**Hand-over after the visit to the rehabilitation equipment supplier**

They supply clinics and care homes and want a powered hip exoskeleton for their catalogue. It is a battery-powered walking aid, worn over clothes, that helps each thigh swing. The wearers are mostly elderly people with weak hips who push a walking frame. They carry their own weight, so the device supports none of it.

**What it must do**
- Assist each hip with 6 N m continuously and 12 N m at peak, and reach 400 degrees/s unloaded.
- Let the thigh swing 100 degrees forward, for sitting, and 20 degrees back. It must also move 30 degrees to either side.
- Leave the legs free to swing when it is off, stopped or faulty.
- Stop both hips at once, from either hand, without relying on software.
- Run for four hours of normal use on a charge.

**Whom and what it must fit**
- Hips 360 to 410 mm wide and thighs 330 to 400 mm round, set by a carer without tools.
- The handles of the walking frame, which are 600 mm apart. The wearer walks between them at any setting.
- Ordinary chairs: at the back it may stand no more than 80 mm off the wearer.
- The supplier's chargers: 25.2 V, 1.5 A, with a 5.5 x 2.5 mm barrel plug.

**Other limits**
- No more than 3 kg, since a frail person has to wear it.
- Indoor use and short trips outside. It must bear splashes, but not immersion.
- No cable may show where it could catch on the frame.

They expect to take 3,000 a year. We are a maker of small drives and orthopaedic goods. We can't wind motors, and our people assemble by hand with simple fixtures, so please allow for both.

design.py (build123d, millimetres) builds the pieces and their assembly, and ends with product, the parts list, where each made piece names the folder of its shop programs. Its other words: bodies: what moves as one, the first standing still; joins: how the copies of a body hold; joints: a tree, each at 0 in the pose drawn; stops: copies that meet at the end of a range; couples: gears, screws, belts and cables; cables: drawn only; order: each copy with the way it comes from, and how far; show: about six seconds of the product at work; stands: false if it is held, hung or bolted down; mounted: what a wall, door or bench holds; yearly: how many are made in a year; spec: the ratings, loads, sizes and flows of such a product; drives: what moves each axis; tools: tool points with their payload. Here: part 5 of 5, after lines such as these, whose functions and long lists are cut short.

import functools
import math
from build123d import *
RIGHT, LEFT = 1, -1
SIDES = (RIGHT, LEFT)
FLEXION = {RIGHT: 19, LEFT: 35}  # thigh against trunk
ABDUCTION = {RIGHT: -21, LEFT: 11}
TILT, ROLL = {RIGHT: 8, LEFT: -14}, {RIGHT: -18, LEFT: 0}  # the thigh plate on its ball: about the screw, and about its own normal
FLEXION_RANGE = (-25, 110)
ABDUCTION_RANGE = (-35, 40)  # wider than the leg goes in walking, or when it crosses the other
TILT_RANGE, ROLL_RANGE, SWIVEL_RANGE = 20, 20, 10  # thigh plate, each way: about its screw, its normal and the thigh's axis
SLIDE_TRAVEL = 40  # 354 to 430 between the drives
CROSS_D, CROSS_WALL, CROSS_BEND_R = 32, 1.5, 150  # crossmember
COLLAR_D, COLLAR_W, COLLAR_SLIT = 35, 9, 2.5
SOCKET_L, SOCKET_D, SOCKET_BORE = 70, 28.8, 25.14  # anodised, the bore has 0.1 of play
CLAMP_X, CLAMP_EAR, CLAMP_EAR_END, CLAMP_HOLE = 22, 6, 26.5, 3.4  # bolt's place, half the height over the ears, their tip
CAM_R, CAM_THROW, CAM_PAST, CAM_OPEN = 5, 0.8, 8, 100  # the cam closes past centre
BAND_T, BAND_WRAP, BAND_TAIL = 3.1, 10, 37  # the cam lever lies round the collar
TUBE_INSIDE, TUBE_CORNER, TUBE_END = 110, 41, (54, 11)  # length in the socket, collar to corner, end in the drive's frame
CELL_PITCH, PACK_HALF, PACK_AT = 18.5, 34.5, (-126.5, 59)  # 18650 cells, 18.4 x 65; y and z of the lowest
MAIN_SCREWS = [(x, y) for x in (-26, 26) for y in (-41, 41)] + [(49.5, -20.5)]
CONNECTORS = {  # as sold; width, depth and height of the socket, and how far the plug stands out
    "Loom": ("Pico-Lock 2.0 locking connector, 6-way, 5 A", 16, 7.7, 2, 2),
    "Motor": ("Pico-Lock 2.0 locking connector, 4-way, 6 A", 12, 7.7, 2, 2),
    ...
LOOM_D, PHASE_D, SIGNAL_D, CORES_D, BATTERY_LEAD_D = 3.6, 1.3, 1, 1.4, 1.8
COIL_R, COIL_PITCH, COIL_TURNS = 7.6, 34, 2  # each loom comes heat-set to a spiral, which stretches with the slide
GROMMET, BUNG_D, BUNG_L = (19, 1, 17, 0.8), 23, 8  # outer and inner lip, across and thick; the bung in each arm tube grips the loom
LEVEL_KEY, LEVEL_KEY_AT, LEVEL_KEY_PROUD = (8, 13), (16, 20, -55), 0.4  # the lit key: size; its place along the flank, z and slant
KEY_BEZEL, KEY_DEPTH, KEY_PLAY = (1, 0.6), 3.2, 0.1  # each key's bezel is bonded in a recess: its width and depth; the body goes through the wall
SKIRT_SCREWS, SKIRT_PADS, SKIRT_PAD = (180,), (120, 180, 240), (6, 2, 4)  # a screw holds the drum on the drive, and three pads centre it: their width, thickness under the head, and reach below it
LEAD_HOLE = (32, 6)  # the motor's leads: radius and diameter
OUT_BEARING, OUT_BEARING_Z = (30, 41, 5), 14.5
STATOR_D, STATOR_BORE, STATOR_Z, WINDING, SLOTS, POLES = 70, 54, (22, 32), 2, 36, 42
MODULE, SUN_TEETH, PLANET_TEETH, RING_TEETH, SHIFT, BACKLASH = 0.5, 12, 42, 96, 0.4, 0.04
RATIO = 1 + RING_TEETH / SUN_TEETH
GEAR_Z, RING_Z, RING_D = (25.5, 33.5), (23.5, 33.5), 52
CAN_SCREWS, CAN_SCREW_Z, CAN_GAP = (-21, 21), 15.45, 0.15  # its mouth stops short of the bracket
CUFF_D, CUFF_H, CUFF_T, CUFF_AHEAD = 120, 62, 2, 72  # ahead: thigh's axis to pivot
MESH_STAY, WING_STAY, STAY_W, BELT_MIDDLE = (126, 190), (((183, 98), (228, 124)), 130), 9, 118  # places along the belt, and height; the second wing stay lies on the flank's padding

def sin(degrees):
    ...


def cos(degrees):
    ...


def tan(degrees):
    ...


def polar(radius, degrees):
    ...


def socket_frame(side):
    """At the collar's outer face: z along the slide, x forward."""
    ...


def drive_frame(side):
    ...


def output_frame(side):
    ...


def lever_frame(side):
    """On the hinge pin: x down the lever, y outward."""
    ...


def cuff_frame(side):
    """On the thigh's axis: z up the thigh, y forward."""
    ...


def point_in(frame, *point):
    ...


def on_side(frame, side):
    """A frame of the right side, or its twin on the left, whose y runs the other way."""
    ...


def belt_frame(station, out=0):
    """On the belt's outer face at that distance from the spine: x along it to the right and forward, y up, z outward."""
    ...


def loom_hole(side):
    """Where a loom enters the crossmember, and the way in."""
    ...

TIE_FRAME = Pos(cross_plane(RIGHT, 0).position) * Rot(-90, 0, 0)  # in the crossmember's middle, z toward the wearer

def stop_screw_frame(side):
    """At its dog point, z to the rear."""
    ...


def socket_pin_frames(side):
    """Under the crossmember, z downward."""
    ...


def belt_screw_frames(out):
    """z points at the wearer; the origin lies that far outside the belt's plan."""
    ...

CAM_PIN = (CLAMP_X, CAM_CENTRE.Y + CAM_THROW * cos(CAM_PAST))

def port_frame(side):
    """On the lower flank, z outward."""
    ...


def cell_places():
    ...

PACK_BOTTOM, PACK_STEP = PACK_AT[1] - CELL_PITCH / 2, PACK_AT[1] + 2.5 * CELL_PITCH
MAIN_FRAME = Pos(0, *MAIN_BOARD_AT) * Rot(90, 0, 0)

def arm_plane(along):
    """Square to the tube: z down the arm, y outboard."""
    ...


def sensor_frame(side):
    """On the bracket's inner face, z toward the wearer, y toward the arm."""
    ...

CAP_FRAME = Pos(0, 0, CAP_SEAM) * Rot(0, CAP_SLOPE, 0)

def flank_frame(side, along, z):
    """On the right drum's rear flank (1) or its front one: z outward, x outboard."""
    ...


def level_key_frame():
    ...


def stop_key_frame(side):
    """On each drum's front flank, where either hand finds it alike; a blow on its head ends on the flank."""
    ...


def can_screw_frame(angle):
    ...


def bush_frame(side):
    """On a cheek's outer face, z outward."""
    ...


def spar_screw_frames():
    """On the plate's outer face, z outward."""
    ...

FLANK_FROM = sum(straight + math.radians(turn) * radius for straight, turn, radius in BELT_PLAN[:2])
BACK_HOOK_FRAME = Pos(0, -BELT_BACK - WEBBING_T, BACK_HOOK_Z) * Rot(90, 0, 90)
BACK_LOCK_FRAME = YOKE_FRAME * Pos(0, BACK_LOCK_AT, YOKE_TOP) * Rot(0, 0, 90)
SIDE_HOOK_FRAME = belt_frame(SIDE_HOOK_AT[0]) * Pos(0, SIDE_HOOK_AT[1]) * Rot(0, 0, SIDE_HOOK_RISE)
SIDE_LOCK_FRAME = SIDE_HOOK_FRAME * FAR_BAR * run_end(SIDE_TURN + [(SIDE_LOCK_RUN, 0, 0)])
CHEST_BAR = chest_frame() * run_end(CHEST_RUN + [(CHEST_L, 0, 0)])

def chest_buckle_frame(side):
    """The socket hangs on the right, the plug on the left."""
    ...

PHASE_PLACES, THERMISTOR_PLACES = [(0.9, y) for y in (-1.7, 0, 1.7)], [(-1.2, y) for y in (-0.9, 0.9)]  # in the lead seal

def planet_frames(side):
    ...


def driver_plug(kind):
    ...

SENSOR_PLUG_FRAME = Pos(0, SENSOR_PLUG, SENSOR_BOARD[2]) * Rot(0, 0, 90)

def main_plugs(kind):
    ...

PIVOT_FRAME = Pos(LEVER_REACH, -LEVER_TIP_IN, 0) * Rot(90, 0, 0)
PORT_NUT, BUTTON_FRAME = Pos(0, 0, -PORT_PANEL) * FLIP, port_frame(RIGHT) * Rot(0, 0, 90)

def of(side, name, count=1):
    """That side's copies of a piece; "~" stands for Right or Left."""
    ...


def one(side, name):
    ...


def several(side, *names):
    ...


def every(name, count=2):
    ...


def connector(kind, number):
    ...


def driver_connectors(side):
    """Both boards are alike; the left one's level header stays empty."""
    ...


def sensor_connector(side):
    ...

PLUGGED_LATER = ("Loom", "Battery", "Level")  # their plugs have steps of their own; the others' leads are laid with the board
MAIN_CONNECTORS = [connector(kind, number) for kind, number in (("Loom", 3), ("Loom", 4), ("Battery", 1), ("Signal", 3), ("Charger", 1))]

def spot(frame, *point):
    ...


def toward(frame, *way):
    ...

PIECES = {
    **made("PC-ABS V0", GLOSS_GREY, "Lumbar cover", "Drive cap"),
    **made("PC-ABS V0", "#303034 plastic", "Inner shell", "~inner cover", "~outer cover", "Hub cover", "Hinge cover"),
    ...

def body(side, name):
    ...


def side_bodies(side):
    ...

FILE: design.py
def side_joins(side):
    def join(how, host, *names):
        return [[copy, host if host[-1].isdigit() else one(side, host), how] for copy in several(side, *names)]

    return [
        *join("weld", "Crossmember-1", "Frame lug"), *join("glue", "Crossmember-1", "Slide socket"), *join("snap", "Crossmember-1", "Grommet"), *join("glue", "Crossmember-1", "Sealing band"),
        *join("press", "Crossmember-1", ("Socket pin", 2)), *join("press", "Slide socket", ("Socket pin", 2)), *join("glue", "Lumbar plate-1", "Lumbar spar"),
        *join("glue", "Inner shell-1", ("Belt spacer", 2)), *join("glue", "Battery pack-1", "Battery foam"),  # sealant shuts the spacers' holes
        *join("weld", "~arm tube", "Arm bracket"), *join("press", "~arm tube", "Loom bung"), *join("glue", "Arm bracket", ("Stop pad", 2)),
        *join("glue", "~outer cover", "Stop key", "Long wiper"), *join("glue", "~inner cover", "Short wiper"), *join("snap", "~outer cover", "Drive cap"),
        *join("press", "Drive housing", ("Ring pin", 2), ("Drive dowel", 2)), *join("glue", "Drive housing", "Output bearing outer", "Ring gear", "Stator", "Lead seal"), *join("glue", "Bearing retainer", "Output seal"),
        *join("press", "Motor cover", ("Standoff", 3)),
        *join("press", "Carrier", "Output bearing inner", "Sun bearing outer", ("Planet pin", 3), "Hub dowel"), *join("glue", "Carrier plate", "Bell bearing outer"),
        *([cup, planet, "press"] for cup, planet in zip(of(side, "Needle cup", 3), of(side, "Planet gear", 3))),
        *join("press", "Sun gear", "Rotor bell", "Bell bearing inner"), *join("glue", "Rotor bell", "Rotor ring", "Encoder magnet"), *join("glue", "Sun gear", "Sun bearing inner"),
        *join("glue", "Output hub", "Angle magnet"), *join("press", "Output hub", ("Hinge bush", 2)),
        *([header, one(side, "Driver board"), "solder"] for header, *_ in driver_connectors(side)), [sensor_connector(side)[0], one(side, "Sensor board"), "solder"],
        *join("sew", "Cuff", "Cuff tab", "Cuff pad", "Cuff hook tape", "Cuff loop tape"),  # the wearer presses hook on loop, here and on the belt
        *join("glue", "Thigh plate", "Pivot ring", "Cuff"),  # the plate's loops carry the pull; the glue only keeps the cuff from creeping round
        *join("sew", "Back panel-1", "~mesh", "Waist strap", "Back binding"), *join("sew", "~mesh", "~wing", "Mesh stay", "~upper binding", "~lower binding"), *join("sew", "~wing", "Wing pad", "Flank pad", "Cinch strap", ("Side tab", 2)),
        *join("sew", "Flank pad", "Flank cover"), *([stay, one(side, host), "sew"] for stay, host in zip(of(side, "Wing stay", 2), ("~wing", "Flank cover"))),
        *join("tie", "Cinch strap", "Cinch lock"), *join("sew", "Cinch strap", "Pull ring"), [one(side, "Cinch lock"), of(side, "Side tab", 2)[1], "sew"],
        *join("tie", "~side strap", "Side hook", "Side ladder lock"), *join("sew", "Side ladder lock", "~front strap"),
        *join("sew", "~front strap", "Chest strap"), *join("sew", "Yoke cover-1", "~front strap"),
        *join("tie", "Chest buckle socket-1" if side == RIGHT else "Chest buckle plug-1", "Chest strap"), *join("sew", "Chest strap", ("Chest keeper", 2)),
        ["Waist buckle plug-1" if side == RIGHT else "Waist buckle socket-1", one(side, "Waist strap"), "tie"],
    ]


MIDDLE_JOINS = [
    ["Insert-1", "Lumbar cover-1", "press"],  # set in hot, and held by its knurl
    ["Level key-1", "Right outer cover-1", "glue"], *([*connector(kind, k + 1), "press"] for kind, count in zip(PLUGGED_LATER, (4, 1, 1)) for k in range(count)),
    ["Upper gasket-1", "Inner shell-1", "glue"], ["Lower gasket-1", "Inner shell-1", "glue"], *([header, "Main board-1", "solder"] for header, _ in MAIN_CONNECTORS),
    ["Lumbar plate-1", "Back panel-1", "glue"], ["Lumbar pad-1", "Lumbar plate-1", "glue"],
    ["Belt loop tape-1", "Right wing-1", "sew"], ["Belt hook tape-1", "Left wing-1", "sew"],
    ["Yoke pad-1", "Yoke lining-1", "sew"], ["Yoke pad-1", "Yoke cover-1", "sew"], ["Back tab-1", "Back binding-1", "sew"], ["Back tab-2", "Yoke cover-1", "sew"], ["Strap keeper-1", "Back strap-1", "sew"],
    ["Back hook-1", "Back strap-1", "tie"], ["Back ladder lock-1", "Back strap-1", "tie"], ["Back ladder lock-1", "Back tab-2", "sew"],
]
ACROSS = [1, 0, 0]  # the hips' axis; a positive turn lifts the thigh


def from_pose(limits, drawn):
    return [limit - drawn for limit in limits]


def side_joints(side):
    def joint(name, on, moves, frame, axis, kind="hinge", **words):
        return {"name": body(side, name), "type": kind, "on": body(side, on) if on else "frame", "moves": body(side, moves), "at": spot(frame), "axis": axis, **words}

    socket = socket_frame(side)
    return [
        joint("clamp", None, "cam lever", socket * Pos(CLAMP_X, side * CAM_PIN[1], -COLLAR_W / 2), toward(socket, 0, 0, -side), range=[0, CAM_OPEN], holds_by=several(side, "~cam lever", "Cam washer")),
        joint("width", None, "arm", socket, toward(socket, 0, 0, 1), "slide", range=[0, SLIDE_TRAVEL], after={body(side, "clamp"): CAM_OPEN}, holds_by=several(side, "Slide socket", "~arm tube")),
        joint("hip", "arm", "hub", drive_frame(side) * Pos(0, 0, OUT_BEARING_Z + OUT_BEARING[2] / 2), ACROSS, range=from_pose(FLEXION_RANGE, FLEXION[side])),
        joint("motor", "arm", "rotor", drive_frame(side) * Pos(0, 0, GEAR_Z[0]), ACROSS),
        *(joint(f"planet {k + 1}", "hub", f"planet {k + 1}", frame, ACROSS) for k, frame in enumerate(planet_frames(side))),
        # The wearer's leg places lever and cuff; the spring washers only keep them from flopping, and drag with under 2 N at the cuff
        joint("abduction", "hub", "lever", lever_frame(side), toward(lever_frame(side), 0, 0, 1), range=from_pose(ABDUCTION_RANGE, ABDUCTION[side]),
              holds_by=[of(side, name, 2)[0] for name in ("Hinge shim", "Hinge bush")],
              **({"after": {body(RIGHT, "abduction"): ABDUCTION_RANGE[1] - ABDUCTION[RIGHT]}} if side == LEFT else {})),
        joint("cuff", "lever", "cuff", cuff_frame(side) * Pos(0, CUFF_AHEAD, 0), toward(cuff_frame(side), 1, 0, 0), "ball", holds_by=several(side, "Pivot ring", "Pivot ball"),
              range={"turn": from_pose((-TILT_RANGE, TILT_RANGE), TILT[side]), "tilt": [-SWIVEL_RANGE, SWIVEL_RANGE], "lean": from_pose((-ROLL_RANGE, ROLL_RANGE), -side * ROLL[side])}),
    ]


def side_stops(side):
    hub = one(side, "Output hub")
    ends = [("width", (0, SLIDE_TRAVEL), [several(side, "~arm tube", "Stop screw")] * 2),
            ("hip", from_pose(FLEXION_RANGE, FLEXION[side]), [[hub, pad] for pad in of(side, "Stop pad", 2)]),
            ("abduction", from_pose(ABDUCTION_RANGE, ABDUCTION[side]), [[one(side, "Thigh lever"), hub]] * 2)]
    return [{"joint": body(side, name), "at": at, "between": pair} for name, limits, pairs in ends for at, pair in zip(limits, pairs)]


def side_couples(side):
    hip, planets = body(side, "hip"), of(side, "Planet gear", 3)
    return [{"follows": body(side, "motor"), "drive": hip, "ratio": RATIO, "between": [one(side, "Sun gear"), planets[0]], "planet": True},
            *({"follows": body(side, f"planet {k + 1}"), "drive": hip, "ratio": -RING_TEETH / PLANET_TEETH, "between": [planet, one(side, "Ring gear")], "planet": True} for k, planet in enumerate(planets))]


# ---------------------------------------------------------------- cables
def routed(on, frame, radius, *corners):
    """Points and directions along straights joined by bends of that radius."""
    corners = [Vector(corner) for corner in corners]
    ways = [(b - a).normalized() for a, b in zip(corners, corners[1:])]
    points = [(corners[0], ways[0])]
    for corner, before, after in zip(corners[1:], ways, ways[1:]):
        half = before.get_angle(after) / 2
        points += [(corner - before * radius * tan(half), before), (corner + (after - before).normalized() * radius * (1 / cos(half) - 1), before + after), (corner + after * radius * tan(half), after)]
    points.append((corners[-1], ways[-1]))
    return [[on, spot(frame, *at), toward(frame, *way)] for k, (at, way) in enumerate(points) if k == 0 or (at - points[k - 1][0]).length > 0.3]


def lead(d, finish, on, frame, *corners):
    return {"d": d, "finish": f"{finish} rubber", "through": routed(on, frame, 3.3 * d, *corners)}


def plug_end(kind, frame, behind=0, aside=0, high=None):
    _, _, deep, thick, out = CONNECTORS[kind]
    return point_in(frame, deep / 2 + out + behind, aside, high or thick / 2)


def loom(side):
    """From the main board through the grommet, as a spiral in the arm tube's sliding end, through the bung, down the arm, and along the motor's cover to the driver."""
    arm, drive, plug, socket = body(side, "arm"), drive_frame(side), main_plugs("Loom")[side == LEFT], socket_frame(side)
    start, (hole, way) = plug_end("Loom", plug, high=LOOM_D / 2 + 0.1), loom_hole(side)
    corner = hole + way * ((start.Y - hole.Y) / way.Y)
    through = routed("frame", Location(), 3.3 * LOOM_D, start, corner, hole + way * (CROSS_D / 2), point_in(socket, 0, 0, -TUBE_INSIDE))
    spiral = COIL_TURNS * COIL_PITCH
    ease = (TUBE_INSIDE - BUNG_L - spiral) / 2
    for angle in range(0, 360 * COIL_TURNS + 1, 45):
        frame = socket * Rot(0, 0, angle) * Pos(COIL_R, 0, ease - TUBE_INSIDE + COIL_PITCH * angle / 360)
        through.append([arm, spot(frame), toward(frame, 0, math.tau * COIL_R, COIL_PITCH)])
    for along in (-BUNG_L, 0, 24, 48, 80):
        frame = on_side(drive_frame(RIGHT) * Location(arm_plane(along)), side)
        through.append([arm, spot(frame), toward(frame, 0, 0, 1)])
    end = plug_end("Loom", driver_plug("Loom"), high=LOOM_D / 2 + 0.1)
    tail = routed(arm, drive, 3.3 * LOOM_D, (72, 0, 10.5), (44, 1.5, 23), (44, 0, 36.5), (30, 0, end.Z), end)
    return {"d": LOOM_D, "finish": "black rubber", "through": through + tail}


def drive_leads(side):
    def run(d, colour, kind, aside, *corners, behind=3.5):
        plug = driver_plug(kind)
        return lead(d, colour, body(side, "arm"), drive_frame(side), *corners, plug_end(kind, plug, behind, aside), plug_end(kind, plug, 0, aside))

    def lane(radius, z, *angles):
        return [(*polar(radius, angle), z) for angle in angles]

    def from_winding(x, y, low, riser):
        """Through the seal, along the bracket's slot, and up beside the motor's cover."""
        return [(LEAD_HOLE[0] + x, y, STATOR_Z[0] - WINDING), (LEAD_HOLE[0] + x, y, low), (riser, y, low), (riser, y - 1, 15.5), (riser, y - 7, 26), (riser - 1, y - 8, 37.5)]

    def from_key(flank, way):
        """From the key's back along the flank toward the arm, and up inside the cap's lip."""
        return [point_in(flank, 0, way * y, -KEY_DEPTH - CORES_D / 2) for y in (0, 14)] + lane(44, 33, way * 27)

    leads = [run(PHASE_D, colour, "Motor", 2 * k - 1, *from_winding(x, y, 9.2, 42), *lane(37 - k, 41.5 + 1.3 * k, -24), *lane(33 - 1.5 * k, 46 + k, -44), behind=6.8 - 0.8 * k)
             for k, ((x, y), colour) in enumerate(zip(PHASE_PLACES, ("red", "yellow", "blue")))]
    leads += [run(SIGNAL_D, "white", "Signal", k - 0.5, *from_winding(x, y, 8.1, 43.6), *lane(39 - k, 42.5 + k, -26), *lane(35 - k, 43 + 0.8 * k, -48, -66, -84), behind=5.5 - k)
              for k, (x, y) in enumerate(THERMISTOR_PLACES)]
    sensor = sensor_frame(side) * SENSOR_PLUG_FRAME
    leads.append(run(CORES_D, "grey", "Sensor", 0, plug_end("Sensor", sensor), plug_end("Sensor", sensor, 4), (31, side * 14, 4.8), (32, 3.4, 4.8), (41, 3.4, 10), (41, 3.4, 15), (41, 8, 38),
                     *lane(35, 45, 25)))
    across = lane(47.6, 36, -10, 12) + lane(41, 39, 32) if side == RIGHT else []  # the right one passes in front of the loom
    leads.append(run(CORES_D, "red", "Key", 0, *from_key(stop_key_frame(side), -side), *across, *lane(35.5, 43, 54)))
    if side == RIGHT:
        leads.append(run(CORES_D, "green", "Level", 0, *from_key(flank_frame(1, *LEVEL_KEY_AT[:2]), 1), *lane(47.6, 33, 10, -12), *lane(41, 38.5, -33), *lane(36.6, 40.6, -52, -68, -84, -100, -116)))
    return leads


def housing_leads():
    battery, leads = main_plugs("Battery")[0], []
    for aside, colour in ((2.5, "black"), (-2.5, "red")):
        start = plug_end("Battery", battery, 0, aside)
        end = Vector(PACK_HALF, cell_places()[-1][0] - aside, PACK_STEP)  # 45 long, so that the plug draws out with the pack in place
        leads.append(lead(BATTERY_LEAD_D, colour, "frame", Location(), start, (start.X, end.Y, start.Z), end + Vector(12, 0, 0), end))
        for kind, port, depth in (("Signal", BUTTON_FRAME, 23), ("Charger", port_frame(LEFT), 18.5)):
            plug = main_plugs(kind)[0]
            leads.append(lead(SIGNAL_D, colour, "frame", Location(), plug_end(kind, plug, 0, aside / 4), plug_end(kind, plug, 8, aside / 4), point_in(port, aside, 0, -depth - 5), point_in(port, aside, 0, -depth)))
    return leads


# ---------------------------------------------------------------- order of assembly
def put(copies, frame=None, way=(0, 0, 1), travel=40):
    copies = [copies] if isinstance(copies, str) else copies
    return {"put": copies} if frame is None else {"put": copies, "from": toward(frame, *way), "travel": travel}


def grouped(name, steps, *way):
    return [{"group": name, "steps": steps}, put(f"@{name}", *way)]


def threaded(*copies):
    return [{"put": [copy], "in_place": "threaded"} for copy in copies]


OUT, IN = (0, 0, 1), (0, 0, -1)


def with_board(connectors, frame):
    """Headers are soldered on; those plugs whose leads are laid with the board come with them."""
    return [put(pair[:1] if pair[0].startswith(PLUGGED_LATER) else pair, frame, OUT, 10) for pair in connectors]


def plugged(copy, frame, clear):
    """Pushed straight into its header, having come from that side of it."""
    return {"put": [copy], "path": [[9 * v for v in toward(frame, 1, 0, 0)], [clear * v for v in toward(frame, *OUT)]]}


def drive_steps(side):
    drive = drive_frame(side)

    def step(name, way, count=1, travel=40):
        return put(of(side, name, count), drive, way, travel)

    def bearing(name, way):
        return put([one(side, f"{name} bearing {ring}") for ring in ("outer", "inner")], drive, way)

    shims = of(side, "Planet shim", 6)
    planets = [step for k, (gear, cup, cage) in enumerate(zip(*(of(side, name, 3) for name in ("Planet gear", "Needle cup", "Needle cage"))))
               for step in grouped(body(side, f"planet {k + 1}"), [put(gear), put([cup, cage], drive, OUT, 15)], drive, OUT, 20)]
    retainer = [put(of(side, "Bearing retainer")), step("Output seal", IN)]
    carrier = [put(of(side, "Carrier")), bearing("Sun", IN), step("Planet pin", OUT, 3), step("Hub dowel", IN)]
    rotor = [put(of(side, "Sun gear")), bearing("Bell", OUT), step("Rotor bell", OUT), step("Rotor ring", IN), step("Encoder magnet", OUT)]
    can = [put(of(side, "Motor cover")), step("Standoff", IN, 3)]
    driver = [put(of(side, "Driver board")), *with_board(driver_connectors(side), drive)]
    # The bare carrier is pressed in with the bearing's inner ring backed from the open side; the gears and the rotor then slip in, the rotor on a guide fixture.
    return [
        put(of(side, "Drive housing")), step("Ring pin", OUT, 2), step("Drive dowel", IN, 2), bearing("Output", IN), *grouped(body(side, "carrier"), carrier, drive, OUT, 50),
        *grouped(body(side, "retainer"), retainer, drive, IN), step("Retainer screw", IN, 6), step("Ring gear", OUT), put(shims[:3], drive), *planets, put(shims[3:], drive),
        step("Carrier plate", OUT), step("Carrier screw", OUT, 3), step("Lead seal", IN), step("Housing seal", OUT), step("Stator", OUT), *grouped(body(side, "rotor"), rotor, drive),
        step("Circlip", IN), *grouped(body(side, "motor cover"), can, drive),
        *(put(screw, drive * can_screw_frame(angle), OUT, 10) for screw, angle in zip(of(side, "Motor cover screw", 2), CAN_SCREWS)),
        step("Heat pad", OUT), *grouped(body(side, "driver"), driver, drive), step("Driver screw", OUT, 3),
    ]


def arm_steps(side):
    drive, right = drive_frame(side), side == RIGHT
    sensor = [put(of(side, "Sensor board")), put(sensor_connector(side), drive, IN, 10)]
    cover = [put(of(side, "~outer cover")), put(of(side, "Stop key"), drive * stop_key_frame(side), OUT, 10), *[put("Level key-1", drive * level_key_frame(), OUT, 10)] * right,
             put(of(side, "Cap seal"), drive * CAP_FRAME), put(of(side, "Long wiper"), drive, IN, 10)]
    output = [put(of(side, "Output hub")), *(put(bush, output_frame(side) * bush_frame(-flank), OUT, 10) for bush, flank in zip(of(side, "Hinge bush", 2), SIDES)), put(of(side, "Angle magnet"), drive, IN)]
    inner = [put(of(side, "~inner cover")), put(of(side, "Short wiper"), drive, IN, 10)]
    return [
        put(of(side, "~arm tube")), put(of(side, "Arm bracket"), drive, (-1, 0, 0), 50), put(of(side, "Stop pad", 2), drive, OUT, 10), put(of(side, "Loom bung"), socket_frame(side), IN, TUBE_INSIDE + 5),
        *grouped(body(side, "drive"), drive_steps(side), drive, OUT, 50), put(of(side, "Drive screw", 4), drive, IN, 15), plugged(one(side, "Loom plug"), drive * driver_plug("Loom"), 15),
        *grouped(body(side, "outer cover"), cover, drive, OUT, 110), *[plugged("Level plug-1", drive * driver_plug("Level"), 15)] * right,
        *(put(screw, drive * can_screw_frame(angle), OUT, 10) for screw, angle in zip(of(side, "Skirt screw"), SKIRT_SCREWS)),
        *grouped(body(side, "output"), output, drive, IN, 45), put(of(side, "Hub screw", 6), drive, IN),
        *grouped(body(side, "sensor"), sensor, drive, IN, 15), put(of(side, "Sensor screw", 2), drive, IN, 15),
        *grouped(body(side, "inner cover"), inner, drive, (-0.3, 0.1 * side, -1), 90), put(several(side, ("Shroud screw", 2), ("Arm screw", 2)), drive, IN, 30),
        put(of(side, "Drive cap"), drive * CAP_FRAME),
    ]


def slide_steps(side):
    """The arm comes with its loom, whose plug a draw cord takes out through the crossmember's hole; the slit grommet then closes round it."""
    socket = socket_frame(side)
    cam = [put(of(side, "~cam lever")), put(of(side, "Barrel nut"), socket, OUT, 15)]
    return [
        put(of(side, "Slide socket"), socket, OUT, SOCKET_L + 5), *(put(pin, frame, OUT, 6) for pin, frame in zip(of(side, "Socket pin", 2), socket_pin_frames(side))),  # before the adhesive sets
        *grouped(body(side, "arm"), arm_steps(side), socket, OUT, TUBE_INSIDE + 5), put(of(side, "Stop screw"), stop_screw_frame(side), OUT, 10),
        put(of(side, "Cam washer"), socket, (0, side, 0), 10), *grouped(body(side, "cam"), cam, socket, (-sin(BAND_WRAP), side * cos(BAND_WRAP), 0), 60),
        put(of(side, "Clamp washer"), socket, (0, -side, 0), 10), put(of(side, "Clamp bolt"), socket, (0, -side, 0), 25),
        {"put": of(side, "Grommet"), "path": [[6 * v for v in toward(Location(), *-loom_hole(side)[1])], [15 * v for v in toward(Location(), *IN)], [50 * v for v in toward(Location(), 0, -1, 0)]]},
        plugged(f"Loom plug-{3 + (side == LEFT)}", main_plugs("Loom")[side == LEFT], 60),
    ]


def housing_steps():
    trunk, front, rear = Location(), (0, 1, 0), (0, -1, 0)
    board = [put("Main board-1"), *with_board(MAIN_CONNECTORS, MAIN_FRAME)]
    nut = {"put": ["Button nut-1"], "path": [[20 * v for v in toward(port_frame(RIGHT), *IN)], [30 * v for v in toward(trunk, *rear)]]}
    shell = [put("Inner shell-1"), put("Power button-1", port_frame(RIGHT)), nut, put("Charging socket-1", port_frame(LEFT)), put("Socket nut-1", port_frame(LEFT), IN, 20),
             *grouped("main board", board, trunk, rear), put(every("Main board screw", len(MAIN_SCREWS)), trunk, rear), put(["Upper gasket-1", "Lower gasket-1"], trunk, rear, 10)]
    cover = [put("Lumbar cover-1"), put("Insert-1", TIE_FRAME, OUT, 30)]
    lugs = [put(of(side, "Frame lug"), socket_frame(side), (1, -side * 0.3, 0)) for side in SIDES]
    bands = [put(of(side, "Sealing band"), socket_frame(side), OUT, 20) for side in SIDES]
    spacers = [put(spacer, frame, OUT, 15) for spacer, frame in zip(every("Belt spacer", 4), belt_screw_frames(0))]
    battery = [put("Battery pack-1"), put(every("Battery foam"), trunk, rear, 10)]
    return [put("Crossmember-1"), *lugs, *bands, *grouped("inner shell", shell, trunk, front, 70), *spacers, *slide_steps(RIGHT), *slide_steps(LEFT),
            *grouped("battery", battery, trunk, rear, 50), put("Battery plug-1", trunk, rear, 50), *grouped("cover", cover, trunk, rear, 60),
            put("Tie screw-1", TIE_FRAME, OUT, 60), put(every("Cover screw", 4), trunk, front, 45)]


def belt_steps():
    trunk, front = Location(), (0, 1, 0)
    plate = [put("Lumbar plate-1"), put(every("Lumbar spar"), trunk, front, 10), *(put(screw, frame, OUT, 10) for screw, frame in zip(every("Spar screw", 4), spar_screw_frames()))]
    steps = [put("Back panel-1"), put(every("Back binding"), trunk, (0, -1, 0)), *grouped("lumbar plate", plate, trunk, front), put("Lumbar pad-1", trunk, front)]
    for side in SIDES:
        def sewn_on(copy, station, way=OUT):
            return put(copy, on_side(belt_frame(station), side), way, 20)

        stays = of(side, "Wing stay", 2)
        wing = [put(one(side, "~wing")), put("Belt loop tape-1" if side == RIGHT else "Belt hook tape-1", trunk, (0, side, 0), 20), sewn_on(one(side, "Wing pad"), FLANK_FROM, IN), sewn_on(stays[0], WING_STAY[0][0][0]),
                sewn_on(several(side, "Cinch lock", "Pull ring"), FLANK_FROM), *threaded(of(side, "Side tab", 2)[1], one(side, "Cinch strap")),
                *(sewn_on(copy, FLANK_FROM) for copy in (*several(side, "Flank pad", "Flank cover"), stays[1]))]
        steps += [sewn_on(one(side, "~mesh"), MESH_STAY[0], IN), *grouped(body(side, "wing"), wing, trunk, OUT, 230), sewn_on(one(side, "Mesh stay"), MESH_STAY[0]),
                  sewn_on(several(side, "~upper binding", "~lower binding"), MESH_STAY[0])]
    return steps + [put(["Waist buckle socket-1", "Waist buckle plug-1"], trunk, front), *threaded(*every("Waist strap"))]


def harness_steps():
    steps = [*grouped("yoke", [put("Yoke lining-1"), *(put(layer, Location(), OUT, 300) for layer in ("Yoke pad-1", "Yoke cover-1"))], Location(), OUT), put("Back hook-1", BACK_HOOK_FRAME), put("Back ladder lock-1", BACK_LOCK_FRAME),
             put("Strap keeper-1", BACK_HOOK_FRAME), *threaded(*every("Back tab"), "Back strap-1")]
    for side, buckle in zip(SIDES, ("Chest buckle socket-1", "Chest buckle plug-1")):
        steps += [put(of(side, "Side hook"), on_side(SIDE_HOOK_FRAME, side)), put(of(side, "Side ladder lock"), on_side(SIDE_LOCK_FRAME, side)), put(buckle, chest_buckle_frame(side)),
                  put(of(side, "Chest keeper", 2), on_side(CHEST_BAR, side)), *threaded(of(side, "Side tab", 2)[0], *several(side, "~side strap", "~front strap", "Chest strap"))]
    return steps

def leg_steps(side):
    cuff, hinge, drive = cuff_frame(side), lever_frame(side), drive_frame(side)
    pivot, spacers = hinge * PIVOT_FRAME, of(side, "Pivot spacer", 2)
    layers = [put(of(side, "Thigh plate")), put(several(side, "Pivot ring", "Pivot ball"), cuff, (1, 0, 0), 15), *threaded(one(side, "Cuff")), put(of(side, "Cuff pad"), cuff, (0, -1, 0), 15), put(of(side, "Cuff tab"), cuff, (0, -1, 0)),
              *(put(of(side, f"Cuff {kind} tape"), cuff, OUT, CUFF_H) for kind in ("loop", "hook"))]
    steps = [put(of(side, "Thigh lever"), output_frame(side), (1, 0, 1))]
    for k, (way, back) in enumerate(((OUT, IN), (IN, OUT))):
        trunnion, spring, shim = (of(side, f"Hinge {name}", 2)[k] for name in ("trunnion", "spring", "shim"))
        steps += grouped(body(side, f"trunnion {k + 1}"), [put(trunnion), put(spring, hinge, back, 15), put(shim, hinge, back, 15)], hinge, way, 20)
    return [*steps, put(of(side, "Hinge bolt"), hinge, OUT, 35), put(of(side, "Hinge nut"), hinge, IN, 10),
            put(of(side, "Hub cover"), drive, IN, 25), put(of(side, "Hub cover screw", 3), drive, IN, 15), put(of(side, "Hinge cover"), drive), put(of(side, "Hinge cover screw", 2), drive, IN, 30),
            put(spacers[0], pivot, OUT, 10), *grouped(body(side, "cuff"), layers, pivot, OUT, 20), put(spacers[1], pivot, OUT, 10), put(of(side, "Shoulder screw"), pivot, OUT, 22)]


def gait(right, left, seconds, abduction=0, tilt=0):
    """Both thighs at those angles, with the cuffs square to them."""
    move = {}
    for side, flexion in zip(SIDES, (right, left)):
        angles = {"hip": flexion - FLEXION[side], "abduction": abduction - ABDUCTION[side], "cuff.turn": tilt - TILT[side], "cuff.lean": side * ROLL[side]}
        move.update({body(side, name): angle for name, angle in angles.items()})
    return {"move": move, "seconds": seconds}


def set_both(name, value, seconds):
    return {"move": {body(side, name): value for side in SIDES}, "seconds": seconds}


product = {
    "name": "Powered hip exoskeleton",
    "yearly": 3000,
    "pieces": PIECES,
    "bodies": {"frame": ["Crossmember-1"], **side_bodies(RIGHT), **side_bodies(LEFT)},
    "joins": side_joins(RIGHT) + side_joins(LEFT) + MIDDLE_JOINS,
    "joints": side_joints(RIGHT) + side_joints(LEFT),
    "stops": side_stops(RIGHT) + side_stops(LEFT),
    "couples": side_couples(RIGHT) + side_couples(LEFT),
    # 0.7 and 1.4 N m at the motor, through 9 to 1 at 95 %; 600 rpm at the battery's 21.6 V. The leg can turn the drive back, but a shorted driver brakes it.
    # At 6.5 A in the winding, which is 14 N m, two comparators on each driver board open the stop line without software, and the stop's latch keeps both drives off.
    "drives": [{"joint": body(side, "hip"), "by": several(side, "Stator", "Rotor ring"), "rated": 6, "peak": 12, "speed": 400, "brake": False} for side in SIDES],
    "tools": [{"on": one(side, "Thigh plate"), "at": spot(cuff_frame(side), 0, CUFF_D / 2, 0), "payload_kg": 1.5} for side in SIDES],
    # Rails. Battery: 21.6 V, 15 A, by two 1.3 mm2 leads and XT30 to the main board's 10 A fuse. Charger: 25.2 V, 1.5 A, from the charging socket through a fuse and a diode.
    #   Logic rail: 21.6 V, 0.3 A, switched by the power button; each board makes its own 3.3 V from it. Motor rail: 21.6 V, 8 A peak, 4 A a side, switched on the main board.
    # Looms: one in each arm, with motor rail and ground (0.5 mm2), logic rail, the CAN pair and the stop line; it comes with both plugs on, and its spiral stretches by the slide's 40 mm.
    # Motors: a DRV8316 three-phase driver (8 A) on each driver board, three 0.5 mm2 phase leads (5.6 A peak); the winding's thermistor goes to that board's controller by two leads of its own. No brakes, no fans.
    # Encoders: an AS5047D under each driver board faces the rotor's magnet; a TLV493D on each sensor board reads the hub's ring magnet, by a 4-wire lead. The motion sensor is on the main board.
    # Stop: the mushroom key on each drive's front is a closed contact in the gate of one of the motor rail's two MOSFETs, which are in series; either key cuts both drives without software, and the legs swing free unless a driver has shorted. The switches in the motors' leads that must cure this are still to be worked out.
    #   A latch of two NOR gates on the main board stores the stop and keeps both MOSFETs off, whatever the controller does; only switching off and on clears it.
    # Controls: the flush level key on the right drive's rear steps through six assist levels, by a 4-wire lead to that driver board; its lamp flashes the level, and its colour gives the charge.
    #   A Bluetooth module on the main board links to a phone or tablet for modes and a charge gauge; a sounder there warns of a low battery, a stop or a fault.
    "cables": [loom(RIGHT), loom(LEFT), *drive_leads(RIGHT), *drive_leads(LEFT), *housing_leads()],
    "order": [
        *housing_steps(), *grouped("belt", belt_steps(), Location(), (0, 1, 0), 60), *(put(screw, frame, OUT, 30) for screw, frame in zip(every("Belt screw", 4), belt_screw_frames(0))),
        *harness_steps(), *leg_steps(RIGHT), *leg_steps(LEFT),
    ],
    "show": [
        set_both("clamp", CAM_OPEN, 0.4), set_both("width", 20, 0.5), set_both("clamp", 0, 0.4),
        gait(45, -10, 0.8), gait(-10, 45, 0.7), gait(45, -10, 0.7), gait(0, 90, 0.9, tilt=8), gait(90, 0, 0.9, tilt=8), gait(15, 15, 0.7, abduction=15),
    ],
    "stands": False,
    "mounted": ["Lumbar plate-1", "Lumbar pad-1"],  # it is worn: belt and harness strap these to the wearer's back
    # The motors and the lumbar housing are sealed. The drums are closed all round, with felt in their turning seams, and the boards in them are varnished: it bears splashes and no more.
    "spec": {"grams": 2600, "volts": 21.6, "run_hours": 4,
             "loads": [{"on": one(LEFT, "Thigh plate"), "newtons": 44, "way": toward(cuff_frame(LEFT), 0, 1, 0), "at": spot(cuff_frame(LEFT), 0, CUFF_D / 2, 0)}]},  # the leg, at a quarter over the peak torque
}
